Hand-over after the visit to a group of weld-repair shops.

They rebuild pump bodies, flanges and pipe stubs, and the welders walk round the work or turn it by hand, so the seams come out uneven. They want a benchtop welding positioner: a powered table that turns the work at a steady, adjustable speed and can be set at any angle from flat to upright. They run and mend their machines themselves, so wearing parts must be ordinary catalogue items or simple pieces, changed with hand tools.

What they need:
- 200 kg with the table flat, 130 kg with it upright, the work's centre of gravity up to 100 mm off the table face and 35 mm off centre.
- Work up to 400 mm across on the upright table.
- 0.5 to 4 rpm, both ways.
- One welder changes the angle alone with the work on. If that takes muscle, no more than 150 N for each hand.
- If the power fails, the work stays where it is.
- Their fixtures use three M12 bolts on circles of 160 to 250 mm. A 20 mm purge hose must reach the work through the table's centre.
- 300 A of welding current returns through the machine without harming its bearings.
- Bench space 600 by 550 mm, loose cables aside. Table face no higher than 400 mm when flat. Benches take M10 bolts. Two people lift it, so 60 kg at most.
- 115 V outlet, grounded three-pin plug. Spatter and grinding dust all day.

With similar customers we expect 300 a year. It should sell at about $4,900, so aim to build it for $2,100.

We have the usual machine builder's shop for cutting, machining, grinding, sheet metal, welding, painting and assembly, with regular suppliers for castings, forgings, mouldings, extrusions, gears, heat treatment and electronics.

**Design reasoning**

## What the work does to the two axes

130 kg weighs 1,275 N. The table face lies 89 mm from the tilt axis, so the centre of gravity is 189 mm out and 35 mm aside, a lever of 192 mm. The tilt must hold 1,275 × 0.192 = 245 N m; I design for 260. With 200 kg and the same offsets, 260 N m is reached about 33° from flat, so the rating has to fall from there.

Turning the upright work takes 1,275 × 0.035 = 45 N m, plus up to 18 N m of friction (estimate): 63 N m.

## Layout

| Choice | Option | At the brief's limits |
|---|---|---|
| Frame | One side plate | Work and head, about 2,270 N hung 124 mm out, would lean a flat 6.35 mm plate about 3° |
| | **Two side plates** | They share the weight |
| Tilt | Bar and clamp | 245 N m is 490 N on a 500 mm bar, and the work drops if it slips |
| | Second motor | Another reducer and drive against a $2,100 cost |
| | **Handwheel and worm** | Holds at any angle, costs no electronics |
| Rotation | Gearmotor in line | A 20 N m gearhead is too weak and blocks the hose |
| | Worm reducer | Holds unpowered, but 60:1 leaves 47 rpm from a 2,800 rpm motor, so it needs another stage |
| | **Offset gearmotor and spur pair** | Leaves the spindle hollow |

With the table flat, the motor hangs 229 mm below the tilt axis. The axis is 257 mm high, which leaves 28 mm over the bench and puts the table face at 346 mm. The skids reach 212 mm forward, so the upright work's centre of gravity, at 189 mm, stays over them even before the bench bolts go in.

## Tilting by hand, and staying there

The 40-tooth wheel has a pitch radius of 42.3 mm, so 260 N m puts 260 / 0.0423 = 6.1 kN along the worm. A needle bearing at the front block takes it. Two bronze teeth share it: 6 × 3,070 × 2.3 / (18 × 4.8²) ≈ 100 MPa at the root, an estimate for load at mid height. One tooth alone would see twice that, still under the bronze's yield strength of 280. The steel thread gives up 0.6 mm of thickness to those teeth.

Ten handwheel turns cover 90°. With friction of 0.1 in the mesh, raising the full moment takes about 15 N m, and the shaft's bushes add up to 3: 18 / 0.125 = 144 N for each hand on the rim.

The lead angle of 4.8° locks by friction, which vibration can reduce. With none left, the load would turn the worm back with 6,140 × 0.0127 × tan 4.8° = 6.5 N m. So a knob drives an 18° ramp over a brass shoe that clamps a plain drum on the worm shaft. It locks at any angle and touches no teeth. From 2 N m at the knob I expect 5 to 7 N m of hold. The low end falls short of 6.5, so the lock counts on a little friction staying in the mesh. An indexing lever, reset as the shoe wears so that it swings clear of gearbox, plate flange and handwheel, must replace the knob and put 4 N m on the screw: 5 × 4 / 2 = 10 N m at the low end, 1.5 times the load. Pin, sleeve and worm shaft have to be worked out for twice the force.

The near trunnion carries the worm wheel, so its bush takes most of the worm's thrust: about 5.6 kN over 30 × 15 mm, or 12 MPa. An arm on the far trunnion meets a pin at each end of travel.

## Turning the table

An 18-tooth pinion drives a 70-tooth gear, module 2. The gearhead's 20 N m becomes 78 N m, about 75 after losses, against 63 needed. The whole ratio is 150 × 70 / 18 = 583, so 2,800 rpm gives 4.8 rpm. The motor's 90 W is 0.31 N m; the gearhead's limit needs 0.13 N m before losses, so the drive limits current to protect the gearhead.

The pinion runs in two bearings of its own. Without them the teeth's 1.1 kN would hang on the gearhead's shaft.

The spindle bearings are 89.5 mm apart. The upright work loads the front one with 1,275 × 238 / 89.5 = 3.4 kN, against a static rating near 20 kN. With a 25 mm bore, the 45 mm spindle sees 23 MPa there.

## Keeping 300 A out of the bearings

Two 150 A brushes press on the table's back, outside the washers of the clamp bolts. Each has its own braid, so no spring carries current. Holder and terminal stand on phenolic laminate. Where the clamp nuts sweep, at least 17.3 mm stays free behind the table with new brushes; an M12 nut, washer and two threads need 16.8. The braids rise as the brushes wear and leave 17.0 after 6 mm, so the brushes are changed then. A saddle grips the 50 mm² cable before its lug and takes the pull.

## Making 300 a year

| Pieces | Material | Process, and what it asks |
|---|---|---|
| Skids, side plates | mild steel S235 | Sawn tube; laser-cut, bent plate; tabs place the plates for welding, bearing and rod seats are cut afterwards |
| Table, stop arm, adapter | mild steel S235 | Laser, then drilling and milling |
| Gearbox body, cover | cast iron | Sand casting: draft, radii, stock on machined faces |
| Trunnions, spindle, stop pins | steel C45 | Turning |
| Worm shaft | alloy steel 42CrMo4 | Turned, threaded, hardened, ground |
| Gear, pinion | alloy steel 42CrMo4 | Turned, broached, hobbed; pinion hardened |
| Worm and lock blocks | mild steel S235 | Milled and bored bar |
| Lock sleeve | alloy steel 42CrMo4 | Turning |
| Tie rods, flanges, caps, lock pin and screw | free-cutting steel 11SMnPb30 | Turning |
| Lock shoe; brush holder, terminal | brass C360 | Turning; milling |
| Control box, worm guard | steel DC01 | Laser and bend; the guard is rolled and welded to the near side plate |

Milling the gearbox body from solid would start with a 35 kg steel block (263 × 206 × 82 mm). Die-casting tools are hard to repay at this volume, so the body is sand cast.

Gearmotor, worm wheel, bearings, bushes, seal, handwheel, brushes, transformer and switches are bought.

## Cables

The motor lead and welding return hang in loops, so the head can tilt. The supply passes a fuse, a latching stop button and a no-volt release switch. A transformer isolates the motor lead and pedal.

## Assembly and repair

Build the head first: spindle, gear and pinion together in mesh, cover, gearmotor, brush gear, trunnions, wheel and table. Slide it into the far bearing, close the near side on the tie rods, its guard passing over the wheel, then fit worm, lock, handwheel and control box.

Six screws free the table and expose the brushes. Four release the gearmotor with its adapter. The dowels of the lock and of the worm's two blocks sit flush in blind holes, so to change the worm the near side has to come off first.

## Check against the brief

| Target | Verdict |
|---|---|
| 200 / 130 kg | Met by calculation at 260 N m; proof load to be tested |
| Flat to upright | Met, 0 to 90° |
| Work 400 mm across | Met, 464 mm before it meets a skid |
| 0.5 to 4 rpm | Top met, 4.8 both ways; steadiness at 0.5 to be tested |
| 150 N for each hand | Not shown: the estimate is 144 N, but friction of 0.12 instead of 0.1 in the mesh makes it 157. A larger handwheel that still clears the motor's swing has to be worked out |
| Stays put without power | Tilt not shown with the knob, whose low end holds 5 of 6.5 N m and leaves the rest to friction in the worm's mesh: the lever must replace it; vibration to be tested. Rotation missed until the motor has a brake: off-centre work creeps, at an estimated 0.2 rpm under 75 N m |
| M12 circles 160 to 250 mm | Met, 142 to 286 |
| 20 mm hose | Met, 25 mm bore. With the table flat, a front tie rod straight below would cross 30 mm behind the bore and bend the hose sharply. So the rod lies in front, its surface 13 mm from the bore's axis, and stays out of the hose's way at every tilt. Its underside is 128 mm over the bench, so a bend of 100 mm radius fits below it |
| 300 A | Brush rating only just reached, 2 × 150 A, and only if both share evenly: the split has to be worked out, heating tested. Bearings spared only while the welder's return is tied to neither earth nor bench; otherwise some current can pass through them, so insulation between table and spindle has to be worked out |
| 600 × 550 mm | Met, 526 × 469 |
| Face below 400 mm | Met, 346 |
| M10 bench bolts | Met, 12 mm holes |
| 60 kg | Met on an estimate of 50; to be weighed |
| 115 V, grounded plug | Met, NEMA 5-15P with a 1.6 A fuse |
| Wearing parts, hand tools | Brushes met. Bushes and pinion bearings need a press, so we sell them ready pressed into their flanges, blocks and pinion, which hand tools can change. Missed for the worm and its wheel, which are made to order; would the shops take them from our stock? |
| Spatter and dust | Missed at the spindle's rear bearing, an open 6208 that must become a sealed 6208-2RS. Worm wheel guarded from above; dust that reaches the worm from below, and the rest, to be tested |
| $2,100 | Not costed, so parts and shop hours have to be added up before release; hand tilt, sand castings and a catalogue gearmotor serve it |

Trade-offs I accept, except where something must change:
- A holding brake would need more than the 28 mm under the motor, a taller frame and more money. A relay brakes the motor through a resistor instead; heavy off-centre work must be left with its heavy side down. That misses the brief, so the gearmotor needs a spring-applied brake that power releases, and that closes only once the relay has slowed the motor, or the jolt could overload the gearhead. The face may rise 400 − 346 = 54 mm for it; length, price and delay have to be worked out.
- The handwheel's folding grip alone would need over 300 N at full load, so it serves light work only.
- Worm and wheel run in open grease and must be kept clean. Spatter and dust would fall straight into the wheel's teeth, so a sheet-steel guard covers them from the front worm block round to the lock's drum. It stands 2.5 mm off the wheel, 10 mm from the lock's sleeve and 7 mm inside the sweep of the clamp nuts. With the table flat, the worm's inner side lies open below the gearbox: it is greased from there, and some dust can get in.
- Unlocked, the head has (0.15 + 0.05) / 42.3 = 0.27° of play, which the work's overhang takes up unless the table is nearly flat.
- Clamp nuts clear the brush holder by only 0.5 mm, so longer bolt ends will foul it. This stays open: how far do the shops' bolts reach behind the table? If beyond 17 mm, holder and braids must sit lower.

Open points, not yet in the model that follows:
- Holding up its release: lock lever, motor brake, handwheel size, sealed rear bearing, brush split and table insulation, bolt length, costing, and the shops' answer on worm and wheel; if it is no, both must become catalogue items. Their wheel teeth are 0.6 mm thinner, which at this size means 100 × (4.8 / 4.2)² ≈ 130 MPa, so size and bronze have to be worked out.

design.py (build123d, millimetres) builds the pieces and their assembly, and ends with product, the parts list, where each made piece names the folder of its shop programs. Part 1 of 4:

FILE: design.py
"""Benchtop welding positioner, 200 kg: a motor-driven table on a head that a handwheel tilts."""
from math import acos, asin, atan2, cos, degrees, hypot, pi, radians, sin, sqrt, tan

from build123d import *


# ---------------------------------------------------------------- frame: x along the skids, y across, z up
PIVOT_Z = 257
SKID, SKID_WALL, SKID_R = 50.8, 3, 6  # 2 inch square tube
SKID_Y, SKID_FRONT, SKID_REAR, SKID_BEVEL, SKID_EDGE_R = 137.5, -212, 314, 50, 0.4
BENCH_HOLE, BENCH_HOLE_X = 12, (-181.5, 283.5)  # for M10 bench bolts
PLATE_T, PLATE_Y, PLATE_BEND_R, PLATE_FLANGE = 6.35, 134, 6.35, 27
PLATE_OUT = PLATE_Y + PLATE_T
PLATE_BEND, PLATE_LEG = pi / 2 * (PLATE_BEND_R + 0.38 * PLATE_T), PLATE_FLANGE - PLATE_BEND_R - PLATE_T  # in the flat
PLATE_TOP, PLATE_APEX_X, PLATE_TIP_R = 308, -22, 4
# Each flanged edge: its foot on the skid, a point higher up, the way inward, the height at which its bend ends, and the fall of its end in degrees.
FRONT_EDGE = ((-40, SKID), (-55, 262), 1, 274, 43)  # the work's clamp bolts pass in front of it
REAR_EDGE = ((229, SKID), (107, PLATE_TOP), -1, PLATE_TOP, 10)
TAB, TAB_X, TAB_HOLE = (6, 3), (15, 185), 9  # they place a plate on its skid for welding
ROD_D, FRONT_ROD, REAR_ROD, ROD_TAP = 19.05, (-23, 138), (247, 24), 25  # the front rod leaves the spindle's bore free at every tilt
ROD_SEAT, ROD_SPIGOT_L, ROD_KEY_HOLE = 14, 2.5, 21  # seats and pivots are cut after welding, so that the rods line the pivots up
DATA_PLATE, DATA_PLATE_AT, DATA_RIVETS, RIVET_HOLE = (84, 54, 0.76), (110, 104), 75, 2.6
CLEAR = {3: 3.4, 4: 4.5, 5: 5.5, 6: 6.6, 8: 9, 10: 11}
HEAD_ROOM = {5: 9.5, 8: 14}  # ISO 4762 heads
PITCH = {3: 0.5, 4: 0.7, 5: 0.8, 6: 1, 8: 1.25, 10: 1.5, 18: 2.5}
WASHER = {4: (4.3, 8, 0.8), 6: (6.4, 12, 1.6), 10: (10.5, 20, 2)}
WASHER_T = 1.6
DOWEL, DOWEL_L, DOWEL_GRIP, DOWEL_SLOT = 6, 12, 0.015, (7.5, 6.02)
DOWEL_TIGHT = DOWEL - DOWEL_GRIP
BUSH_PLAY, RUN, SLIP, PRESS = 0.08, 0.05, 0.03, 0.04  # off or on the shaft's diameter
EDGE_BREAK = 0.5  # on cut edges that a hand meets

# ---------------------------------------------------------------- tilt bearings
FLANGE_D, FLANGE_T, FLANGE_SPIGOT, FLANGE_SCREW_R, FLANGE_SINK = 65, 11, 40, 25.5, 5.2
FLANGE_SPIGOT_L = 7  # proud of the plate, so that both thrust washers bear on turned faces
JOURNAL, PIVOT_BUSH, PIVOT_BUSH_L = 30, 34, 15
THRUST_D, THRUST_T, END_PLAY = 40, 1.5, 0.3
CAP_D, CAP_L, CAP_CONE, CAP_TIP, CAP_RECESS, CAP_TAP = 46, 29, 3.5, 18, 4, 18
CAP_Y = PLATE_OUT + FLANGE_T + THRUST_T + END_PLAY
TRUNNION_D, TRUNNION_T, TRUNNION_SPIGOT, TRUNNION_SPIGOT_L, WHEEL_SEAT = 74, 9, 25, 4, 36
TRUNNION_SCREWS = [(x, z) for x in (-9, 9) for z in (-26, 26)]
TRUNNION_DOWEL = (20, 19)
TILT = 90
ARM_L, ARM_TIP_D, ARM_T, ARM_RISE = 85, 22, 6.35, 5  # an arm on the far trunnion swings between two pins
STOP_D, STOP_L, STOP_BACK_FROM_TIP = 25, 13, 5

# ---------------------------------------------------------------- tilt drive
WORM_MODULE, WHEEL_TEETH, WORM_Y, WORM_BACKLASH = 25.4 / 12, 40, -113, 0.15  # 12 diametral pitch
WORM_D, FLANK = 25.4, tan(radians(20))  # pitch diameter; the slope of a flank
WORM_THINNING = 0.6  # off the steel thread and on to the weaker bronze teeth
WORM_CENTRES = (WORM_MODULE * WHEEL_TEETH + WORM_D) / 2
WORM_LEAD = pi * WORM_MODULE  # at 4.8 degrees: self-locking
WORM_TIP, WORM_ROOT, WORM_CHAMFER = WORM_D + 2 * WORM_MODULE, WORM_D - 2.4 * WORM_MODULE, 2
WORM_GAP_ROOT = WORM_LEAD / 2 + WORM_THINNING - (WORM_D - WORM_ROOT) * FLANK
WORM_FROM, WORM_TO, WORM_Z = -14, 17, PIVOT_Z - WORM_CENTRES  # the thread's ends
DRUM_FROM, DRUM_TO = 33, 95  # the lock's drum, as thick as the worm
WHEEL_D, WHEEL_RIM, WHEEL_B, WHEEL_HUB = 91, 18, 22, 74
GUARD_R, GUARD_T, GUARD_OPEN = 48, 1.52, (-140, -50)  # round the wheel, inside the sweep of the clamp nuts; open toward the worm between these angles
SHAFT_D, WORM_BUSH, WORM_BUSH_L = 20, 23, 15
BLOCK_AXIS, BLOCK_SCREWS, BLOCK_TAP, BLOCK_R = WORM_Y + PLATE_Y, 15, 10, 7
REAR_BLOCK_X, REAR_BLOCK = 125, (25.4, 50, 37)  # along the shaft, high, out from the plate
FRONT_BLOCK_X, FRONT_BLOCK_FROM, FRONT_BLOCK, FRONT_BLOCK_FOOT = -30, -41, (17, 44, 38), 11
RAIL_TO, RAIL_T = 70, 12  # the front block takes the worm's thrust, and its rail spreads that over the plate
NEEDLE_D, NEEDLE_T, WORM_WASHER_D, WORM_NUT, WORM_NUT_PITCH, WORM_FLOAT = 35, 4, 28, (32, 9.6), 1, 0.05  # AXK 2035 and GUK 20
FRONT_BLOCK_TO, WORM_NUT_X = FRONT_BLOCK_FROM + FRONT_BLOCK[0], FRONT_BLOCK_FROM - NEEDLE_T
COLLAR_X, COLLAR_D, COLLAR_L = FRONT_BLOCK_TO + THRUST_T + WORM_FLOAT, 26, 2.5
HUB_X, HUB_L, HUB_BORE, HUB_TAP, HUB_KEY = 170, 22, 16, 13, (5, 5, 18, 3)  # key: wide, high, long, deep in the shaft
HANDWHEEL_D, RIM_FROM, RIM_B, RIM_T, GRIP_R, GRIP_TURN = 125, 22, 19, 9, 51, -47
GRIP_FROM, GRIP_L, GRIP_D, GRIP_STEM, GRIP_FORK = 52, 54, 22, 10, (15, 12, 12)

# ---------------------------------------------------------------- tilt lock: the knob screws a ramp over a shoe, which clamps the worm shaft at any angle
LOCK_X, LOCK_BLOCK, LOCK_SCREWS = 78.5, (19.05, 54, 34), 17
SLEEVE_D, SLEEVE_SEAT, SLEEVE_FROM, SLEEVE_TO, LOCK_STEP = 21, 18, 60, 131, 6
LOCK_THREAD, SLEEVE_THREAD, SLEEVE_MOUTH, SLEEVE_WINDOW, LOCK_THREAD_TO = 18, (100, 120), 18.5, 11, 125
LOCK_PIN_D, LOCK_PIN_FROM, LOCK_HEAD_D, LOCK_HEAD_T, LOCK_CROWN, LOCK_TRAVEL = 12, 62, 15.2, 3, (8, 1), 4
RAMP_ANGLE, RAMP_DROP = 18, 2.5  # too steep to stick; amid the shoe it lies so far under the pin's axis
SHOE_D, SHOE_FROM, SHOE_TO, SHOE_SLOT, SHOE_BORE, SHOE_PLAY = 28, 9, 26, (9.525, 17), 10, 0.1  # heights over the worm's axis
LOCK_SPRING_FROM, LOCK_SPRING_TO = 90, 101
LOCK_SPRING = {"wire": 1.2, "outer": 15, "active_coils": 4, "free_length": 22, "fitted_length": LOCK_SPRING_TO - LOCK_SPRING_FROM}
LOCK_SCREW_FROM, LOCK_SCREW_TO, BALL_STUD, BALL_STUD_L, BALL_D, BALL_X = LOCK_SPRING_TO + LOCK_HEAD_T, 142, 8, 12, 30, 154.5

# ---------------------------------------------------------------- head: z along the spindle toward the table, x toward the motor
HEAD_Y = 10
CASE_LOW, CASE_HIGH, CASE_HALF, CASE_R_HIGH, CASE_R_LOW, CASE_WALL = -101, 162, 102, 14, 8, 8
CASE_FRONT, JOINT_THIN, JOINT_DEEP, JOINT_STEP, STEP_GAP, COVER_T = 18, -17, -30, 50, 0.5, 6
DRAFT, WALL_DRAFT, CAST_R, CAST_STOCK, CASE_EDGE_R, SPOT_FACE = 1.5, 1, 3, 2.5, 2, (14, 1.5)
CASE_PARTING = CASE_FRONT - CASE_EDGE_R
PAD_Y, PAD_HALF, PAD_INSIDE, PAD_TAP, PAD_DOWEL = 103, 36, 78, 17, 9.5  # trunnion pads
SCREW_Y, HIGH_SCREW_X, MID_SCREW_X, LOW_SCREW_X, CASE_TAP = 92, 152, 44, -91, 13
CASE_DOWELS = [(-20, -86), (20, 86)]
FRONT_BOSS_D, FRONT_BOSS_TOP, CAP_SCREW_R, BOSS_TAP = 112, 52, 49.5, 10
FRONT_BEARING, FRONT_BEARING_Z, FRONT_SHOULDER = (45, 85, 19), 31, 76  # 6209
REAR_BOSS_D, REAR_BOSS_END = 104, -58
REAR_BEARING, REAR_SHOULDER = (40, 80, 18), 72  # 6208
BEARING_CAP_T, BEARING_CAP_SINK, SEAL = 9, 5.2, (55, 72, 8)
MOTOR_X, OUTPUT_OFFSET = 106, 18
ADAPTER, ADAPTER_R, ADAPTER_SCREWS, ADAPTER_DOWELS = (92, 126, 7.94), 1.5, (74, 112), [(-14, -36), (25, 24)]
ADAPTER_Z = JOINT_THIN - COVER_T - ADAPTER[2]
POST_D = 16
GEARHEAD, GEARHEAD_L, GEARHEAD_R, GEARHEAD_PCD, GEARHEAD_PILOT, GEARHEAD_PILOT_L = 90, 64, 7, 104, 34, 7
OUTPUT_D, OUTPUT_L, OUTPUT_KEY, GEARHEAD_RATIO, MOTOR_RPM = 15, 38, (5, 5, 25, 3), 150, 2800
MOTOR_D, MOTOR_FLANGE, MOTOR_SEAM, MOTOR_L, MOTOR_BRUSH_Z, MOTOR_TIE_R = 80, 6, 98, 134, 112, 31
MOTOR_LEAD_TURN, MOTOR_LEAD_Z = 60, 105
MODULE, GEAR_TEETH, PINION_TEETH, GEAR_BACKLASH = 2, 70, 18, 0.08
PINION_X = MODULE * (GEAR_TEETH + PINION_TEETH) / 2
GEAR_Z, GEAR_B, GEAR_KEY = -13, 18, (8, 7, 18, 4)
PINION_Z, PINION_B, PINION_SHOULDER = -14, 20, 28
PINION_BEARING, PINION_BEARING_Z = (25, 37, 7), (JOINT_THIN - COVER_T, 7)  # two 6805 take the teeth's side load off the gearhead
PINION_JOURNAL, PINION_BOSS_D, PINION_BOSS_H, PINION_RELIEF = PINION_BEARING[0] + 0.012, 47, 2, (33, 0.5)  # m5
NIPPLE_AT, NIPPLE_L = (62, -89), 30
KEY_TOP_PLAY = 0.3
SPINDLE_END, SPINDLE_BORE, SPINDLE_PITCH, SPINDLE_FLANGE_D, SPINDLE_FLANGE_T = -79, 25, 1.5, 88, 11
SPINDLE_SPIGOT, SPINDLE_SPIGOT_L, TABLE_SCREW_R, TABLE_SINK = 40, 8, 35.5, 8.5
FRONT_SPACER_D, REAR_SPACER_D, LOCKNUT = 54, 50, (58, 9)
TABLE_D, TABLE_T, TABLE_Z, SLOT_W, SLOT_FROM, SLOT_TO, SLOT_COUNT = 350, 15, 74, 14, 64, 150, 3
TABLE_RINGS, RING_DEPTH = (100, 150, 200, 250, 320), 0.4  # centring rings
TABLE_TURN = -12.5 * 360 / GEAR_TEETH

# ---------------------------------------------------------------- welding return: x along the table's radius
# Two brushes run outside the washers of the clamp bolts; all that lies further in leaves 17 behind the table for their nuts.
BRUSH_TURN, BRUSH_SPLAY, BRUSH_R, BRUSH, BRUSH_CORNER, BRUSH_PLAY, BRUSH_POCKET_R = 26, 8, 165.5, (16, 40, 32), 4.5, 0.2, 5.2
BRUSH_PAD_Z, BRUSH_PAD_R, BRUSH_PAD = CASE_FRONT + 1.5, 118, (52, 72)
INSULATOR_FROM, INSULATOR_TO, INSULATOR_W, INSULATOR_T, INSULATOR_CORNER = 74, 178, 96, 12.7, 24
INSULATOR_SCREWS, HOLDER_SCREWS, HOLDER_SINK, HOLDER_TAP = [(128, -24), (128, 24)], [(146.5, -36), (146.5, 36)], 7.5, 9
HOLDER_L, HOLDER_H, HOLDER_LEDGE, HOLDER_LEDGE_R = 38.1, 36, 24.5, 160
HOLDER_Z = BRUSH_PAD_Z + INSULATOR_T
TERMINAL_R, TERMINAL_BLOCK, TERMINAL_TURN, TERMINAL_HOLES = 99, (25.4, 40, 9.525), -70, [(0, -14), (0, 14)]
TERMINAL_WASHER, TERMINAL_RELIEF = (8.4, 18, 2), (10.5, 3)  # DIN 6796; the room for the screw's tip
RETURN_D, LUG_T, LUG_L, LUG_R = 13, 4, 52, 7.5
LUG_GROOVE_FROM, LUG_GROOVE = 22, (9.525, 3)  # the barrel lies in it, so that the lug cannot turn
SADDLE_FROM_TERMINAL, SADDLE_HOLES, SADDLE_SEAT, SADDLE_TAP = 70, [(0, -14), (0, 14)], (44, 16), 12
SADDLE_L, SADDLE_W, SADDLE_T, SADDLE_SQUEEZE = 40, 14, 1.5, 1
BRAID_D, BRAID_SLOT, BRAID_FLOOR, BRAID_Z, BRAID_TURN, BRAID_TAG = 7, 9.525, 11, 47.5, 30, (26, 1.5)
SPRING_SEAT, BRUSH_BORE = (10.5, 2), 10
BRUSH_SPRING = {"wire": 1, "outer": 10, "active_coils": 7, "free_length": 34,  # let go, it leaves the brush 14 deep in its holder
                "fitted_length": TABLE_Z - BRUSH[2] + BRUSH_BORE - HOLDER_Z + SPRING_SEAT[1]}

# ---------------------------------------------------------------- control box: x toward the table, y up, z out from the far plate
BOX_AT, BOX_Y, BOX, BOX_T, BOX_BEND_R = (39, 132), 168, (170, 220, 87), 1.52, 1.21
BOX_LIP, BOX_SCREW_PITCH = 16, (152, 170)
BOX_SPACERS, BOX_SPACER_D = [(x, y) for x in (-53, 53) for y in (-64, 74)], 12
TRANSFORMER, TRANSFORMER_AT, SECONDARY_VOLTS = (96, 43), (0, -56), 70
BOARD, BOARD_CORNER, BOARD_AT, BOARD_HOLES, BOARD_HOLE, STANDOFF_L = (120, 100, 1.6), 2, (8, 50), (111, 91), 3.2, 10
BOARD_SOCKETS = {"supply": (4, -43, 7.92, 2), "motor": (-36, -43, 7.62, 2), "speed": (-4, 44, 2.5, 3), "direction": (-43, 44, 2.5, 4),
                 "run": (9, 44, 2.5, 2)}  # x, y, pitch, pins; no two are alike, so that each lead fits only its own
GLAND_HOLE, MAINS_GLAND, MOTOR_GLAND, EARTH_AT, COVER_EARTH_AT = 16.2, (-1, 62), (-1, 28), (-62, 44), (-62, -40)
CLINCH_HOLE, STANDOFF_HOLE = {4: 5.4, 6: 8.7}, 4.2
PANEL = {"stop": (50, 76, 22), "speed": (0, 76, 10), "direction": (-50, 76, 12), "fuse": (-42, 26, 12),
         "power": (30, 22, None), "lamp": (-8, 36, 12), "mode": (25, -40, 12), "pedal": (25, -80, 16)}  # x, y, thread
POWER_BODY, POWER_BEZEL, POWER_SCREW_PITCH = (21, 38, 33), (36, 56, 4), 47
PANEL_PLAY, DIAL_D, DIAL_T, DIAL_TICKS, DIAL_SWEEP, TICK = 0.3, 50, 0.76, 11, 270, (17, 23, 0.3, 0.15)

UP, DOWN = (Align.CENTER, Align.CENTER, Align.MIN), (Align.CENTER, Align.CENTER, Align.MAX)


# ================================================================ sketches and cutters
def half_section(*corners):
    """The half section of a round piece about Z. A corner is (diameter, z) or (diameter, z, chamfer)."""
    with BuildSketch() as flat:
        Polygon(*[(corner[0] / 2, corner[1]) for corner in corners], align=None)
        for d, z, *size in corners:
            if size:
                chamfer(flat.vertices().sort_by_distance((d / 2, z, 0))[0], size[0])
    return Plane.XZ * flat.sketch


def ring_section(bore, outside, length, edge=0.3):
    return half_section((bore, 0, edge), (outside, 0, edge), (outside, length, edge), (bore, length, edge))


def drill_point(d):
    return d / 2 / tan(radians(59))


def tap_drill(d):
    return round(d - PITCH[d] + 0.01, 1)


def drill_depth(d, depth):
    """How deep a blind hole is drilled for a thread of that depth."""
    return depth + 2 * PITCH[d]


def tapped_hole(d, depth):
    """A blind thread from z = 0 down, with its drilled end."""
    core, end = tap_drill(d), drill_depth(d, depth)
    with BuildPart() as hole:
        revolve(half_section((0, 0), (d, 0), (d, -depth), (core, -depth), (core, -end), (0, -end - drill_point(core))), Axis.Z)
    return hole.part


def dowel_hole(depth):
    """A blind hole from z = 0 down, reamed tight."""
    with BuildPart() as hole:
        Cylinder(DOWEL_TIGHT / 2, depth, align=DOWN)
        Cylinder(DOWEL / 2 - 0.1, depth + 0.7, align=DOWN)
    return hole.part


def dowel_slot(places):
    """The hole for the second of two dowels, drawn out toward the first."""
    (x0, y0), (x, y) = places
    with BuildSketch() as slot:
        with Locations((x, y)):
            SlotOverall(*DOWEL_SLOT, rotation=degrees(atan2(y - y0, x - x0)))
    return slot.sketch


def key_slot(key):
    """The seat of a DIN 6885 A key: along Z, its floor at x = 0."""
    with BuildPart() as slot:
        with BuildSketch(Plane.YZ):
            SlotOverall(key[2], key[0], rotation=90)
        extrude(amount=key[1])
    return slot.part


def keyway_top(bore, key):
    return bore / 2 - key[3] + key[1] + KEY_TOP_PLAY


def gear_outline(module, teeth, backlash):
    """Involute teeth of 20 degrees, one of them on +X."""
    pitch, pressure = module * teeth / 2, radians(20)
    base, tip, root = pitch * cos(pressure), pitch + module, pitch - 1.25 * module
    half_tooth = (pi * module / 2 - backlash) / 2 / pitch + tan(pressure) - pressure
    start = max(base, root)
    flank = [(r, half_tooth - tan(acos(base / r)) + acos(base / r)) for r in (start + (tip - start) * k / 4 for k in range(5))]
    with BuildSketch() as outline:
        with BuildLine():
            for k in range(teeth):
                def at(r, angle):
                    return r * cos(angle + 2 * pi * k / teeth), r * sin(angle + 2 * pi * k / teeth)
                for way in (-1, 1):
                    Spline(*[at(r, way * angle) for r, angle in flank])
                    if start > root:
                        Line(at(root, way * flank[0][1]), at(start, way * flank[0][1]))
                ThreePointArc(at(tip, -flank[-1][1]), at(tip, 0), at(tip, flank[-1][1]))
                ThreePointArc(at(root, flank[0][1]), at(root, pi / teeth), at(root, 2 * pi / teeth - flank[0][1]))
        make_face()
    return outline.sketch


def circle_of(radius, count, start=0):
    return [(radius * cos(radians(start + 360 * k / count)), radius * sin(radians(start + 360 * k / count))) for k in range(count)]


def corners_of(size, centre=(0, 0)):
    return [(centre[0] + a * size[0] / 2, centre[1] + b * size[1] / 2) for a in (-1, 1) for b in (-1, 1)]


def turned_by(points, angle):
    c, s = cos(radians(angle)), sin(radians(angle))
    return [(x * c - y * s, x * s + y * c) for x, y in points]


# ================================================================ hole patterns that two pieces share
FLANGE_SCREWS = circle_of(FLANGE_SCREW_R, 3, 90)
BLOCK_HOLES = [(x, WORM_Z + side * BLOCK_SCREWS) for x in (FRONT_BLOCK_X, REAR_BLOCK_X) for side in (-1, 1)]
BLOCK_DOWELS = [(FRONT_BLOCK_X, WORM_Z), (REAR_BLOCK_X, WORM_Z), (LOCK_X, PIVOT_Z)]
LOCK_HOLES = [(LOCK_X, PIVOT_Z + side * LOCK_SCREWS) for side in (-1, 1)]
TAB_Y = SKID_Y - PLATE_Y - PLATE_T / 2
RIVET_HOLES = [(DATA_PLATE_AT[0] + side * DATA_RIVETS / 2, DATA_PLATE_AT[1]) for side in (-1, 1)]
ARM_TAPER = degrees(asin((TRUNNION_D - ARM_TIP_D) / 2 / ARM_L))
STOP_ON_ARM = Vector(ARM_L, 0) + Vector(-STOP_BACK_FROM_TIP, (ARM_TIP_D + STOP_D) / 2).rotate(Axis.Z, -ARM_TAPER)
STOP_HOLES = [(x, PIVOT_Z + z) for side, turn in ((1, ARM_RISE), (-1, ARM_RISE - TILT)) for x, z in turned_by([(STOP_ON_ARM.X, side * STOP_ON_ARM.Y)], turn)]
FAR_DOWEL = (-TRUNNION_DOWEL[0], TRUNNION_DOWEL[1])
BOX_HOLES = [(BOX_AT[0] - x, BOX_AT[1] + y) for x, y in BOX_SPACERS]
HIGH_SCREWS, MID_SCREWS, LOW_SCREWS = ([(x, -SCREW_Y), (x, SCREW_Y)] for x in (HIGH_SCREW_X, MID_SCREW_X, LOW_SCREW_X))
ADAPTER_HOLES = corners_of(ADAPTER_SCREWS, (MOTOR_X, 0))
ADAPTER_PINS = [(MOTOR_X + x, y) for x, y in ADAPTER_DOWELS]
GEARHEAD_SCREWS = circle_of(GEARHEAD_PCD / 2, 4, 45)
GEARHEAD_HOLES = [(MOTOR_X + x, y) for x, y in GEARHEAD_SCREWS]
CAP_SCREWS = circle_of(CAP_SCREW_R, 4, 45)
TABLE_SCREWS = circle_of(TABLE_SCREW_R, 6, 30)
INSULATOR_HOLES = turned_by(INSULATOR_SCREWS, BRUSH_TURN)
BRUSH_WAYS = [Rot(0, 0, side * BRUSH_SPLAY) * Pos(BRUSH_R, 0) for side in (-1, 1)]
TERMINAL_WAY = Pos(TERMINAL_R, 0) * Rot(0, 0, TERMINAL_TURN)
TERMINAL_SCREWS = [(TERMINAL_R + x, y) for x, y in turned_by(TERMINAL_HOLES, TERMINAL_TURN)]
SADDLE_WAY = Rot(0, 0, BRUSH_TURN) * TERMINAL_WAY * Pos(SADDLE_FROM_TERMINAL, 0)
SADDLE_SCREWS = [tuple((SADDLE_WAY * Pos(x, y)).position)[:2] for x, y in SADDLE_HOLES]
STANDOFFS = corners_of(BOARD_HOLES, BOARD_AT)


# ================================================================ frame
def sawn_skid():
    run = SKID * tan(radians(SKID_BEVEL))
    with BuildPart() as part:
        with BuildSketch(Plane.YZ.offset(SKID_FRONT)):
            with Locations((0, SKID / 2)):
                RectangleRounded(SKID, SKID, SKID_R)
                RectangleRounded(SKID - 2 * SKID_WALL, SKID - 2 * SKID_WALL, SKID_R - SKID_WALL, mode=Mode.SUBTRACT)
        extrude(amount=SKID_REAR - SKID_FRONT)
        with BuildSketch(Plane.XZ):
            Polygon((SKID_FRONT, 0), (SKID_REAR, 0), (SKID_REAR - run, SKID), (SKID_FRONT + run, SKID), align=None)
        extrude(amount=SKID, both=True, mode=Mode.INTERSECT)
    return part.part


def skid_ends(tube):
    return tube.faces().filter_by(GeomType.PLANE).filter_by(lambda face: abs(face.normal_at().X) > 0.1)


def skid(inward):
    """A skid whose inner wall, toward inward * y, takes the rear tie rod."""
    with BuildPart() as part:
        add(sawn_skid())
        fillet(skid_ends(part).edges(), SKID_EDGE_R)
        with Locations(*[(x, 0) for x in BENCH_HOLE_X]):
            Hole(BENCH_HOLE / 2, 2 * SKID_WALL)
        with Locations(*[(x, inward * TAB_Y, SKID) for x in TAB_X]):
            Hole(TAB_HOLE / 2, 2 * SKID_WALL)
        for d, way in ((ROD_SEAT, -inward), (ROD_KEY_HOLE, inward)):  # the rod's seat and the way in for its screw
            with BuildSketch(Plane.XZ):
                with Locations(REAR_ROD):
                    Circle(d / 2)
            extrude(amount=way * SKID, mode=Mode.SUBTRACT)
    return part.part


def make_near_skid():
    return skid(1)


def make_far_skid():
    return skid(-1)


def bend_line(edge):
    """Where the flat of a side plate ends at a flanged edge: a point at the foot, the way up, and the way out."""
    foot, top, inward = Vector(edge[0]), Vector(edge[1]), edge[2]
    up = (top - foot).normalized()
    out = Vector(-up.Y, up.X) * inward
    return foot - out * (PLATE_BEND_R + PLATE_T), up, out


def flange_length(edge, across=0):
    """How far up its bend line a flange reaches, so far across the flat."""
    start, up, _ = bend_line(edge)
    return (edge[3] - start.Y) / up.Y - across * tan(radians(edge[4]))


def plate_top_corners():
    """The free top of a side plate, from the rear flange to the front one."""
    (rear, rear_up, _), (front, front_up, _) = bend_line(REAR_EDGE), bend_line(FRONT_EDGE)
    return [rear + rear_up * flange_length(REAR_EDGE), Vector(PLATE_APEX_X, PLATE_TOP), front + front_up * flange_length(FRONT_EDGE)]


def plate_tabs():
    with BuildSketch() as tabs:
        with Locations(*[(x, SKID) for x in TAB_X]):
            Rectangle(TAB[0], 2 * TAB[1])
    return tabs.sketch


def plate_flange(edge, under):
    """The bend and leg at one edge of a side plate, from so far under its foot."""
    foot, inward, bend = Vector(edge[0]), edge[2], PLATE_BEND_R + PLATE_T
    start, up, out = bend_line(edge)

    def above_end(share, further=0):
        """A section of what is cut away over the flange, at that share of the bend and so much further along the leg."""
        radial = out * sin(share * pi / 2) - Vector(0, 0, cos(share * pi / 2))
        origin = start + Vector(0, 0, bend + further) + up * flange_length(edge, share * PLATE_BEND + further)
        with BuildSketch(Plane(origin + radial * (PLATE_BEND_R - 1), x_dir=radial, z_dir=radial.cross(up))) as cut:
            Rectangle(PLATE_T + 2, 40, align=Align.MIN)
        return cut.sketch
    with BuildSketch(Plane(foot - up * under, x_dir=(0, 0, 1), z_dir=up)) as section:
        with Locations((bend, inward * bend)):
            Circle(bend)
            Circle(PLATE_BEND_R, mode=Mode.SUBTRACT)
        with Locations((bend / 2, inward * bend / 2)):
            Rectangle(bend, bend, mode=Mode.INTERSECT)
        with Locations((bend + PLATE_LEG / 2, inward * PLATE_T / 2)):
            Rectangle(PLATE_LEG, PLATE_T)
    round_the_bend, along_the_leg = [above_end(k / 4) for k in range(-1, 5)], [above_end(1), above_end(1, PLATE_LEG + 1)]
    with BuildPart() as part:
        extrude(section.sketch, under + flange_length(edge) + 1, dir=up)
        loft(round_the_bend, mode=Mode.SUBTRACT)
        loft(along_the_leg, ruled=True, mode=Mode.SUBTRACT)
        tip = foot + up * flange_length(edge, PLATE_BEND + PLATE_LEG) - out * (PLATE_T / 2) + Vector(0, 0, PLATE_FLANGE)
        fillet(part.edges().sort_by_distance(tip)[0], PLATE_TIP_R)
    return part.part


def side_plate():
    """What both side plates share: x and y as x and z of the frame, z outward."""
    under = 10
    flanges = [plate_flange(edge, under) for edge in (FRONT_EDGE, REAR_EDGE)]
    with BuildPart() as part:
        with BuildSketch():
            feet = [start - up * under for start, up, _ in map(bend_line, (FRONT_EDGE, REAR_EDGE))]
            Polygon(*feet, *plate_top_corners(), align=None)
        extrude(amount=PLATE_T)
        add(flanges)
        split(bisect_by=Plane.ZX.offset(SKID))
        extrude(plate_tabs(), PLATE_T)
        with Locations((0, PIVOT_Z, PLATE_T)):
            CounterSinkHole(FLANGE_SPIGOT / 2, FLANGE_SPIGOT / 2 + 0.5, counter_sink_angle=90)
            with Locations(*FLANGE_SCREWS):
                Hole(5 / 2)
        with Locations(FRONT_ROD):
            Hole(ROD_SEAT / 2)
    return part.part


def make_near_side_plate():
    with BuildPart() as part:
        add(side_plate())
        for d, places in ((CLEAR[6], BLOCK_HOLES + LOCK_HOLES), (DOWEL, BLOCK_DOWELS), (RIVET_HOLE, RIVET_HOLES)):
            with Locations(*places):
                Hole(d / 2)
    return part.part


def make_far_side_plate():
    with BuildPart() as part:
        add(mirror_image(side_plate()))
        for d, places in ((CLEAR[10], STOP_HOLES), (5, BOX_HOLES)):
            with Locations(*places):
                Hole(d / 2)
    return part.part


def mirror_image(shape):
    return shape.mirror(Plane.XY)


def tie_rod(length):
    """Its shoulders lie at z = 0 and z = length."""
    spigot, start, end = ROD_SEAT - SLIP, -ROD_SPIGOT_L, length + ROD_SPIGOT_L
    with BuildPart() as part:
        revolve(half_section((0, start), (spigot, start, 0.5), (spigot, 0), (ROD_D, 0, 0.5), (ROD_D, length, 0.5), (spigot, length), (spigot, end, 0.5), (0, end)), Axis.Z)
        with Locations(Location((0, 0, end)), Location((0, 0, start), (180, 0, 0))):
            add(tapped_hole(10, ROD_TAP), mode=Mode.SUBTRACT)
    return part.part


def make_front_tie_rod():
    return tie_rod(2 * PLATE_Y)


def make_rear_tie_rod():
    return tie_rod(2 * SKID_Y - SKID)


def make_stop_pin():
    with BuildPart() as part:
        revolve(half_section((0, -STOP_L), (STOP_D, -STOP_L, 0.5), (STOP_D, 0, 0.5), (0, 0)), Axis.Z)
        Hole(10 / 2)
    return part.part


def make_data_plate():
    with BuildPart() as part:
        with BuildSketch():
            RectangleRounded(*DATA_PLATE[:2], 1)
            with GridLocations(DATA_RIVETS, 0, 2, 1):
                Circle(RIVET_HOLE / 2, mode=Mode.SUBTRACT)
        extrude(amount=DATA_PLATE[2])
    return part.part


# ================================================================ tilt bearings
def make_bearing_flange():
    spigot = FLANGE_SPIGOT - SLIP
    with BuildPart() as part:
        revolve(half_section((PIVOT_BUSH, -FLANGE_SPIGOT_L, 0.5), (spigot, -FLANGE_SPIGOT_L, 0.5), (spigot, 0), (FLANGE_D, 0, 0.5),
                             (FLANGE_D, FLANGE_T, 0.5), (PIVOT_BUSH, FLANGE_T, 0.5)), Axis.Z)
        with Locations(*[(x, y, FLANGE_T) for x, y in FLANGE_SCREWS]):
            CounterBoreHole(CLEAR[5] / 2, HEAD_ROOM[5] / 2, FLANGE_SINK)
    return part.part


def make_pivot_cap():
    with BuildPart() as part:
        revolve(half_section((JOURNAL, 0, 0.5), (CAP_D, 0, 0.5), (CAP_D, CAP_L - CAP_CONE, EDGE_BREAK), (CAP_TIP, CAP_L), (CLEAR[8], CAP_L),
                             (CLEAR[8], CAP_RECESS), (JOURNAL, CAP_RECESS)), Axis.Z)
    return part.part


NEAR_PAD_Y, FAR_PAD_Y = PAD_Y - HEAD_Y, PAD_Y + HEAD_Y
INNER_THRUST_Y = PLATE_OUT - FLANGE_SPIGOT_L - THRUST_T
NEAR_SHOULDER, NEAR_TRUNNION_L = INNER_THRUST_Y - NEAR_PAD_Y, CAP_Y + CAP_RECESS - NEAR_PAD_Y
FAR_SHOULDER, FAR_TRUNNION_L = INNER_THRUST_Y - FAR_PAD_Y, PLATE_OUT + FLANGE_T - FAR_PAD_Y


def trunnion(shoulder, length, dowel):
    spigot, seat, journal = TRUNNION_SPIGOT - SLIP, WHEEL_SEAT - SLIP, JOURNAL - BUSH_PLAY
    with BuildPart() as part:
        revolve(half_section((0, -TRUNNION_SPIGOT_L), (spigot, -TRUNNION_SPIGOT_L, 0.5), (spigot, 0), (TRUNNION_D, 0, 0.5),
                             (TRUNNION_D, TRUNNION_T, 0.5), (seat, TRUNNION_T), (seat, shoulder, 0.5), (journal, shoulder),
                             (journal, length, 1), (0, length)), Axis.Z)
        with Locations(*TRUNNION_SCREWS):
            Hole(CLEAR[8] / 2)
        with Locations(dowel):
            Hole(DOWEL / 2)
    return part.part


def make_near_trunnion():
    with BuildPart() as part:
        add(trunnion(NEAR_SHOULDER, NEAR_TRUNNION_L, TRUNNION_DOWEL))
        with Locations((0, 0, NEAR_TRUNNION_L)):
            add(tapped_hole(8, CAP_TAP), mode=Mode.SUBTRACT)
    return part.part


def make_far_trunnion():
    return trunnion(FAR_SHOULDER, FAR_TRUNNION_L, FAR_DOWEL)


def stop_arm_outline():
    with BuildSketch() as outline:
        with Locations(Rotation(0, 0, 180 - ARM_RISE)):
            Circle(TRUNNION_D / 2)
            with Locations((ARM_L, 0)):
                Circle(ARM_TIP_D / 2)
            hub, tip = (Vector(x, 0) + Vector(0, d / 2).rotate(Axis.Z, -ARM_TAPER) for x, d in ((0, TRUNNION_D), (ARM_L, ARM_TIP_D)))
            Polygon((hub.X, -hub.Y), (tip.X, -tip.Y), (tip.X, tip.Y), (hub.X, hub.Y), align=None)
    return outline.sketch


def make_stop_arm():
    with BuildPart() as part:
        extrude(stop_arm_outline(), ARM_T, dir=(0, 0, 1))
        with Locations(Rotation(180, 0, 0)):
            CounterSinkHole(WHEEL_SEAT / 2, WHEEL_SEAT / 2 + 1, counter_sink_angle=90)
        for d, places in ((CLEAR[8], TRUNNION_SCREWS), (DOWEL, [FAR_DOWEL])):
            with Locations(*places):
                Hole(d / 2)
    return part.part


# ================================================================ tilt drive
def thread_half(radius, more=0):
    """Half the thickness of the worm's thread, so far from its axis."""
    return WORM_LEAD / 4 + (more - WORM_THINNING) / 2 - (radius - WORM_D / 2) * FLANK


def wheel_gap(aside):
    """The gap on +X that the hob rolls into the wheel, in a plane so far from the wheel's middle."""
    pitch, advance, hob = WORM_MODULE * WHEEL_TEETH / 2, WORM_LEAD / 2 / pi, WORM_D - WORM_ROOT / 2
    root = WORM_CENTRES - sqrt(hob ** 2 - aside ** 2)

    def cut_by(side, x, share=1):
        """Where the hob's flank cuts at that x; with a share under 1, where its corner cuts on the way to the root."""
        radius = hypot(WORM_CENTRES - x, aside)
        on_hob = side * thread_half(radius, WORM_BACKLASH) + advance * asin(aside / radius)
        slope = side * FLANK * (WORM_CENTRES - x) / radius + advance * aside / radius ** 2
        y = share * (pitch - x) / slope
        return turned_by([(x, y)], degrees((on_hob - y) / pitch))[0]
    flanks = [[cut_by(side, root, 0), cut_by(side, root, 0.5), *[cut_by(side, root + (WHEEL_D / 2 + 0.5 - root) * k / 2) for k in range(3)]] for side in (-1, 1)]
    with BuildSketch(Plane.XY.offset(WHEEL_B / 2 + aside)) as gap:
        with BuildLine():
            for flank in flanks:
                ThreePointArc(*flank[:3])
                ThreePointArc(*flank[2:])
            for end in (0, -1):
                Line(flanks[0][end], flanks[1][end])
        make_face()
    return gap.sketch


def make_worm_wheel():
    """Throated, so that the worm bears on it along lines."""
    step, reach = (WHEEL_B - WHEEL_RIM) / 2, WHEEL_RIM / 2 + 0.3
    sections = [wheel_gap(reach * k / 2) for k in range(-2, 3)]
    with BuildPart() as gap:
        loft(sections)
    with BuildPart() as part:
        revolve(half_section((WHEEL_SEAT, 0, 1), (WHEEL_HUB, 0), (WHEEL_HUB, step), (WHEEL_D, step), (WHEEL_D, WHEEL_B - step), (WHEEL_HUB, WHEEL_B - step),
                             (WHEEL_HUB, WHEEL_B), (WHEEL_SEAT, WHEEL_B, 1)), Axis.Z)
        with Locations((0, 0, WHEEL_B / 2)):
            Torus(WORM_CENTRES, WORM_D / 2 - WORM_MODULE, rotation=(0, 0, 180 / WHEEL_TEETH), mode=Mode.SUBTRACT)
        with Locations(*TRUNNION_SCREWS):
            Hole(CLEAR[8] / 2)
        with Locations(TRUNNION_DOWEL):
            Hole(DOWEL / 2)
        with PolarLocations(0, WHEEL_TEETH):
            add(gap.part, mode=Mode.SUBTRACT)
    return part.part


SHAFT_FROM, SHAFT_TO = WORM_NUT_X - WORM_NUT[1] - 1.5, HUB_X + HUB_L - 0.5
WORM_NUT_THREAD_TO, REAR_JOURNAL_X = WORM_NUT_X + 2 * WORM_NUT_PITCH, REAR_BLOCK_X - REAR_BLOCK[0] / 2
WORM_TURN = GRIP_TURN + 90  # the key seat lies on -Y
WORM_PHASE = WORM_LEAD * (90 + WORM_TURN) / 360  # the gap crosses +X here, so that a thread meets the wheel under the pivot


def worm_blank(stock=0):
    """The shaft before its thread, with stock on the journals for grinding."""
    journal, seat, collar_to = SHAFT_D - BUSH_PLAY + stock, HUB_BORE - SLIP, COLLAR_X + COLLAR_L
    neck, run_out = max(SHAFT_D, journal), WORM_NUT_THREAD_TO + WORM_NUT_PITCH
    with BuildPart() as part:
        revolve(half_section((0, SHAFT_FROM), (SHAFT_D, SHAFT_FROM, 0.8), (SHAFT_D, run_out), (journal, run_out + 0.5), (journal, COLLAR_X), (COLLAR_D, COLLAR_X, 0.3),
                             (COLLAR_D, collar_to), (neck, collar_to), (neck, WORM_FROM), (WORM_TIP, WORM_FROM, WORM_CHAMFER), (WORM_TIP, WORM_TO, WORM_CHAMFER),
                             (neck, WORM_TO), (neck, DRUM_FROM), (WORM_TIP, DRUM_FROM), (WORM_TIP, DRUM_TO, 0.5), (neck, DRUM_TO),
                             (neck, REAR_JOURNAL_X - 0.5), (journal, REAR_JOURNAL_X), (journal, HUB_X, 0.5 + stock / 2), (seat, HUB_X),
                             (seat, SHAFT_TO, 0.5), (0, SHAFT_TO)), Axis.Z)
        with Locations((0, 0, SHAFT_TO)):
            add(tapped_hole(6, HUB_TAP), mode=Mode.SUBTRACT)
    return part.part


def make_worm_shaft():
    past = 0.5
    gap_tip = WORM_GAP_ROOT + (WORM_TIP + 2 * past - WORM_ROOT) * FLANK
    gap = half_section((WORM_ROOT, -WORM_GAP_ROOT / 2), (WORM_TIP + 2 * past, -gap_tip / 2), (WORM_TIP + 2 * past, gap_tip / 2), (WORM_ROOT, WORM_GAP_ROOT / 2))
    one_turn = Solid.sweep(gap.face(), Edge.make_helix(WORM_LEAD, WORM_LEAD, WORM_D / 2), is_frenet=True)
    blank = worm_blank()
    with BuildPart() as part:
        add(blank)
        split(bisect_by=Plane.XY.offset(WORM_FROM - 1))
        for k in range(-3, 3):
            with Locations((0, 0, WORM_PHASE + k * WORM_LEAD)):
                add(one_turn, mode=Mode.SUBTRACT)
        add(blank.split(Plane.XY.offset(WORM_FROM - 1), Keep.BOTTOM))
        with Locations(Location((0, HUB_KEY[3] - HUB_BORE / 2, HUB_X + HUB_L / 2), GRIP_TURN - WORM_TURN)):
            add(key_slot(HUB_KEY), mode=Mode.SUBTRACT)
    return part.part


def block(outline, size, start, end, bore, screws, dowels):
    """A block on the near plate: x as in the frame, y up from its bore, which runs from start to end, and z = 0 on its seat."""
    with BuildPart() as part:
        extrude(outline, size[2], dir=(0, 0, -1))
        with Locations(Location((start, 0, -BLOCK_AXIS), (0, -90, 0))):
            Cylinder(bore / 2, abs(end - start), align=DOWN if end > start else UP, mode=Mode.SUBTRACT)
        chamfer(part.edges().filter_by(GeomType.CIRCLE).sort_by_distance((start, 0, -BLOCK_AXIS))[0], 0.5)
        with Locations(*screws):
            add(tapped_hole(6, BLOCK_TAP), mode=Mode.SUBTRACT)
        with Locations(*dowels):
            add(dowel_hole(DOWEL_L - PLATE_T + 0.5), mode=Mode.SUBTRACT)
    return part.part


def block_screws(x, pitch):
    return [(x, -pitch), (x, pitch)]


def rear_block_outline():
    with BuildSketch() as outline:
        with Locations((REAR_BLOCK_X, 0)):
            Rectangle(*REAR_BLOCK[:2])
    return outline.sketch


def front_block_outline():
    top = FRONT_BLOCK[1] / 2
    with BuildSketch() as outline:
        Polygon((FRONT_BLOCK_FROM, top), (FRONT_BLOCK_FROM, -top - RAIL_T), (RAIL_TO, -top - RAIL_T), (RAIL_TO, -top), (FRONT_BLOCK_TO, -top), (FRONT_BLOCK_TO, top), align=None)
        fillet(outline.vertices().sort_by_distance((FRONT_BLOCK_TO, -top, 0))[0], BLOCK_R)
    return outline.sketch


def make_rear_worm_block():
    return block(rear_block_outline(), REAR_BLOCK, REAR_JOURNAL_X + REAR_BLOCK[0], REAR_JOURNAL_X, WORM_BUSH, block_screws(REAR_BLOCK_X, BLOCK_SCREWS), [(REAR_BLOCK_X, 0)])


WHEEL_ROOM = WHEEL_D / 2 + 1


def make_front_worm_block():
    with BuildPart() as part:
        add(block(front_block_outline(), FRONT_BLOCK, FRONT_BLOCK_FROM, FRONT_BLOCK_TO, WORM_BUSH, block_screws(FRONT_BLOCK_X, BLOCK_SCREWS), [(FRONT_BLOCK_X, 0)]))
        with Locations((0, WORM_CENTRES, -FRONT_BLOCK_FOOT)):
            Cylinder(WHEEL_ROOM, FRONT_BLOCK[2], align=DOWN, mode=Mode.SUBTRACT)
    return part.part


def make_worm_guard():
    """A rolled strip about the pivot, its edge at z = 0 on the near plate; as deep as the front block."""
    with BuildPart() as part:
        with BuildSketch():
            Circle(GUARD_R + GUARD_T)
            Circle(GUARD_R, mode=Mode.SUBTRACT)
            Polygon((0, 0), *[turned_by([(2 * GUARD_R, 0)], angle)[0] for angle in GUARD_OPEN], align=None, mode=Mode.SUBTRACT)
        extrude(amount=-FRONT_BLOCK[2])
    return part.part


def grip_fork():
    """The steel insert of the handwheel, before its slot: about the grip's axis, z = 0 under the grip."""
    with BuildPart() as part:
        with Locations((-1.5, 0)):
            Box(*GRIP_FORK, align=DOWN)
        Cylinder(GRIP_STEM / 2, GRIP_FROM - RIM_FROM - 5, align=DOWN)
    return part.part


def make_handwheel():
    """Two spokes and the boss for the folding grip; z from the hub's inner face."""
    inner, rim_to = HANDWHEEL_D - 2 * RIM_T, RIM_FROM + RIM_B
    with BuildPart() as part:
        revolve(half_section((0, HUB_L - 9), (40, HUB_L - 9), (inner + 4, RIM_FROM + 1), (inner + 4, RIM_FROM + 12), (40, HUB_L + 3), (0, HUB_L + 3)), Axis.Z)
        with BuildSketch():
            Polygon((-inner, -11), (0, -19), (inner, -11), (inner, 11), (0, 19), (-inner, 11), align=None)
        extrude(amount=rim_to, mode=Mode.INTERSECT)
        with BuildSketch(Plane.XZ) as rim:
            with Locations(((HANDWHEEL_D - RIM_T) / 2, RIM_FROM + RIM_B / 2)):
                RectangleRounded(RIM_T, RIM_B, 2)
        revolve(rim.sketch, Axis.Z)
        revolve(half_section((0, 0), (28, 0, 1), (34, HUB_L - 6), (34, HUB_L + 3.5, 0.4), (0, HUB_L + 3.5)), Axis.Z)
        with Locations((GRIP_R, 0, RIM_FROM + 2)):
            Cylinder(13.5, RIM_B - 3, align=UP)
            Cylinder(10.5, GRIP_FROM - RIM_FROM - 2, align=UP)
        with Locations((GRIP_R, 0, GRIP_FROM)):
            add(grip_fork(), mode=Mode.SUBTRACT)
            with Locations((-GRIP_FORK[0] / 2, 0)):
                Box(*GRIP_FORK, align=DOWN, mode=Mode.SUBTRACT)
        with Locations((0, 0, HUB_L + 3.5)):
            CounterBoreHole(HUB_BORE / 2, 14, 3.5)
        Box(keyway_top(HUB_BORE, HUB_KEY), HUB_KEY[0], HUB_L, align=(Align.MIN, Align.CENTER, Align.MIN), mode=Mode.SUBTRACT)
    return part.part


GRIP_STEM_L = GRIP_L - 12


def make_grip_stem():
    with BuildPart() as part:
        add(grip_fork())
        with Locations((-GRIP_STEM, 0)):
            Box(GRIP_STEM + 2, GRIP_FORK[1] / 2, GRIP_FORK[2] - 2.5, align=DOWN, mode=Mode.SUBTRACT)
        with Locations((-6.5, 0, -5)):
            Cylinder(1.5, GRIP_FORK[1] - 2, rotation=(90, 0, 0))
        Cylinder(GRIP_STEM / 2, GRIP_STEM_L, align=UP)
    return part.part


def make_handwheel_grip():
    bore, floor = GRIP_STEM + 0.1, GRIP_STEM_L + 0.1
    with BuildPart() as part:
        revolve(half_section((bore, 0.1), (GRIP_D - 3, 0.1, 0.8), (GRIP_D, GRIP_L / 2), (GRIP_D, GRIP_L, 1.5), (0, GRIP_L), (0, floor), (bore, floor)), Axis.Z)
    return part.part


# ================================================================ tilt lock: z as x of the frame and y up, but for its block and shoe
LOCK_FACE, LOCK_SHOULDER = LOCK_X - LOCK_BLOCK[0] / 2, LOCK_X + LOCK_BLOCK[0] / 2
SHOE_STEM, SHOE_TOP, SHOE_VEE = SHOE_BORE - SHOE_PLAY, WORM_CENTRES - RAMP_DROP, WORM_TIP / sqrt(2)
RAMP_BACK = SHOE_STEM / 2 / cos(radians(RAMP_ANGLE)) + LOCK_TRAVEL * cos(radians(RAMP_ANGLE))
RAMP = Location((0, -RAMP_DROP, LOCK_X), (RAMP_ANGLE, 0, 0)) * Pos(0, 0, -RAMP_BACK)  # at its wall, z along the slope


def lock_block_outline():
    with BuildSketch() as outline:
        with Locations((LOCK_X, 0)):
            Rectangle(*LOCK_BLOCK[:2])
    return outline.sketch


def make_lock_block():
    with BuildPart() as part:
        add(block(lock_block_outline(), LOCK_BLOCK, LOCK_SHOULDER, LOCK_FACE, SLEEVE_SEAT, block_screws(LOCK_X, LOCK_SCREWS), [(LOCK_X, 0)]))
        with Locations(Location((LOCK_X, -LOCK_BLOCK[1] / 2, -BLOCK_AXIS), (90, 0, 0))):  # guides the shoe
            CounterSinkHole(SHOE_BORE / 2, SHOE_BORE / 2 + 0.25, LOCK_BLOCK[1] / 2, 90)
    return part.part

def make_lock_sleeve():
    seat, room, (start, end) = SLEEVE_SEAT + PRESS, tap_drill(LOCK_THREAD), SLEEVE_THREAD
    with BuildPart() as part:
        revolve(half_section((LOCK_PIN_D, SLEEVE_FROM, 0.3), (seat, SLEEVE_FROM, 0.8), (seat, LOCK_SHOULDER), (SLEEVE_D, LOCK_SHOULDER), (SLEEVE_D, SLEEVE_TO, 0.3),
                             (SLEEVE_MOUTH, SLEEVE_TO), (SLEEVE_MOUTH, end), (LOCK_THREAD, end), (LOCK_THREAD, start), (room, start), (room, LOCK_SPRING_FROM),
                             (LOCK_PIN_D, LOCK_SPRING_FROM)), Axis.Z)
        with Locations(Location((0, 0, LOCK_X), (90, 0, 0))):  # the shoe reaches the pin through it
            Cylinder(SLEEVE_WINDOW / 2, SLEEVE_D, align=UP, mode=Mode.SUBTRACT)
        with Locations((0, 0, SLEEVE_TO - LOCK_STEP)):  # the screw's thread shows in this step when the lock is open
            Box(SLEEVE_D, 2 * SLEEVE_D, LOCK_STEP, align=(Align.MAX, Align.CENTER, Align.MIN), mode=Mode.SUBTRACT)
    return part.part


def lock_pin_blank():
    """The pin before its ramp. The screw bears on the crown of its head, and so hardly twists it."""
    pin, (crown, rise) = LOCK_PIN_D - RUN, LOCK_CROWN
    return half_section((0, LOCK_PIN_FROM), (pin, LOCK_PIN_FROM, 0.5), (pin, LOCK_SPRING_TO), (LOCK_HEAD_D, LOCK_SPRING_TO), (LOCK_HEAD_D, LOCK_SCREW_FROM - rise),
                        (crown, LOCK_SCREW_FROM), (0, LOCK_SCREW_FROM))


def make_lock_pin():
    """The shoe's stem stands in its notch, and keeps it from turning and from coming out."""
    with BuildPart() as part:
        revolve(lock_pin_blank(), Axis.Z)
        with Locations(RAMP):
            Box(2 * LOCK_PIN_D, LOCK_PIN_D, 2 * LOCK_PIN_D, align=(Align.CENTER, Align.MAX, Align.MIN), mode=Mode.SUBTRACT)
    return part.part


SHOE_END = SHOE_TOP + SHOE_STEM / 2 * tan(radians(RAMP_ANGLE)) + 0.5


def lock_shoe_blank():
    return half_section((0, SHOE_FROM), (SHOE_D, SHOE_FROM, 0.5), (SHOE_D, SHOE_TO, 0.5), (SHOE_STEM, SHOE_TO), (SHOE_STEM, SHOE_END, 0.3), (0, SHOE_END))


def make_lock_shoe():
    """About the worm's axis, which lies along X: a square vee on the drum, and a stem that ends in the ramp's slope."""
    wide, floor = SHOE_SLOT
    with BuildPart() as part:
        revolve(lock_shoe_blank(), Axis.Z)
        with BuildSketch(Plane.YZ):
            Polygon((-SHOE_VEE, 0), (SHOE_VEE, 0), (wide / 2, SHOE_VEE - wide / 2), (wide / 2, floor), (-wide / 2, floor), (-wide / 2, SHOE_VEE - wide / 2), align=None)
        extrude(amount=SHOE_D, both=True, mode=Mode.SUBTRACT)
        split(bisect_by=Plane(Location((0, 0, SHOE_TOP), (0, RAMP_ANGLE, 0))), keep=Keep.BOTTOM)
    return part.part


BALL_RELIEF = (6.2, 2)


def make_lock_screw():
    (neck, wide), end = BALL_RELIEF, LOCK_SCREW_TO + BALL_STUD_L
    with BuildPart() as part:
        revolve(half_section((0, LOCK_SCREW_FROM), (LOCK_THREAD, LOCK_SCREW_FROM, 2), (LOCK_THREAD, LOCK_SCREW_TO, 0.5), (neck, LOCK_SCREW_TO), (neck, LOCK_SCREW_TO + wide),
                             (BALL_STUD, LOCK_SCREW_TO + wide), (BALL_STUD, end, 0.8), (0, end)), Axis.Z)
    return part.part


def coil(spring):
    """The room that a fitted spring takes."""
    with BuildPart() as part:
        with BuildSketch():
            Circle(spring["outer"] / 2)
            Circle(spring["outer"] / 2 - spring["wire"], mode=Mode.SUBTRACT)
        extrude(amount=spring["fitted_length"])
    return part.part


def make_lock_spring():
    return coil(LOCK_SPRING)


def make_ball_knob():
    with BuildPart() as part:
        with Locations((0, 0, BALL_X - LOCK_SCREW_TO)):
            Sphere(BALL_D / 2)
        split(bisect_by=Plane.XY)
        Hole(BALL_STUD / 2, 15)
    return part.part


# ================================================================ gearbox
def case_block(rear):
    """The outside of body and cover, with its draft from the body's parting."""
    with BuildSketch(Plane.XY.offset(CASE_PARTING)) as outline:
        with Locations(((CASE_LOW + CASE_HIGH) / 2, 0)):
            Rectangle(CASE_HIGH - CASE_LOW, 2 * CASE_HALF)
        fillet(outline.vertices().group_by(Axis.X)[-1], CASE_R_HIGH)
        fillet(outline.vertices().group_by(Axis.X)[0], CASE_R_LOW)
    with BuildPart() as part:
        extrude(outline.sketch, CASE_PARTING - rear, dir=(0, 0, -1))
        draft(part.faces().sort_by(Axis.Z)[1:-1], Plane.XY.offset(CASE_PARTING), -WALL_DRAFT)
        extrude(outline.sketch, CASE_EDGE_R, dir=(0, 0, 1))
        fillet(part.edges().group_by(Axis.Z)[-1], CASE_EDGE_R - 0.1)
    return part.part


def case_room(less=0):
    """The room in the gearbox, at its joint."""
    side, low, high = CASE_HALF - CASE_WALL, CASE_LOW + CASE_WALL, CASE_HIGH - CASE_WALL
    boss, post = SCREW_Y - 9, ADAPTER_SCREWS[1] / 2
    post_x = MOTOR_X + ADAPTER_SCREWS[0] / 2 - POST_D / 2
    half = [(low, boss), (LOW_SCREW_X + 10, boss), (LOW_SCREW_X + 10, side), (-PAD_HALF - 2, side), (-PAD_HALF - 2, PAD_INSIDE), (JOINT_STEP + 7, PAD_INSIDE),
            (JOINT_STEP + 7, side), (post_x, side), (post_x, post - POST_D / 2), (high, post - POST_D / 2)]
    with BuildSketch() as room:
        Polygon(*[(x, -y) for x, y in half], *reversed(half), align=None)
        fillet(room.vertices(), 5)
        if less:
            offset(amount=-less)
    return room.sketch


def stepped(thin, deep, step, lean=0):
    """All that lies behind a stepped joint."""
    with BuildPart() as part:
        with BuildSketch(Plane.XZ) as side:
            Polygon((-200, -200), (200, -200), (200, thin), (step + lean, thin), (step, deep), (-200, deep), align=None)
            if lean:  # as cast
                fillet(side.vertices().filter_by_position(Axis.X, -199, 199), CASE_EDGE_R)
        extrude(amount=200, both=True)
    return part.part
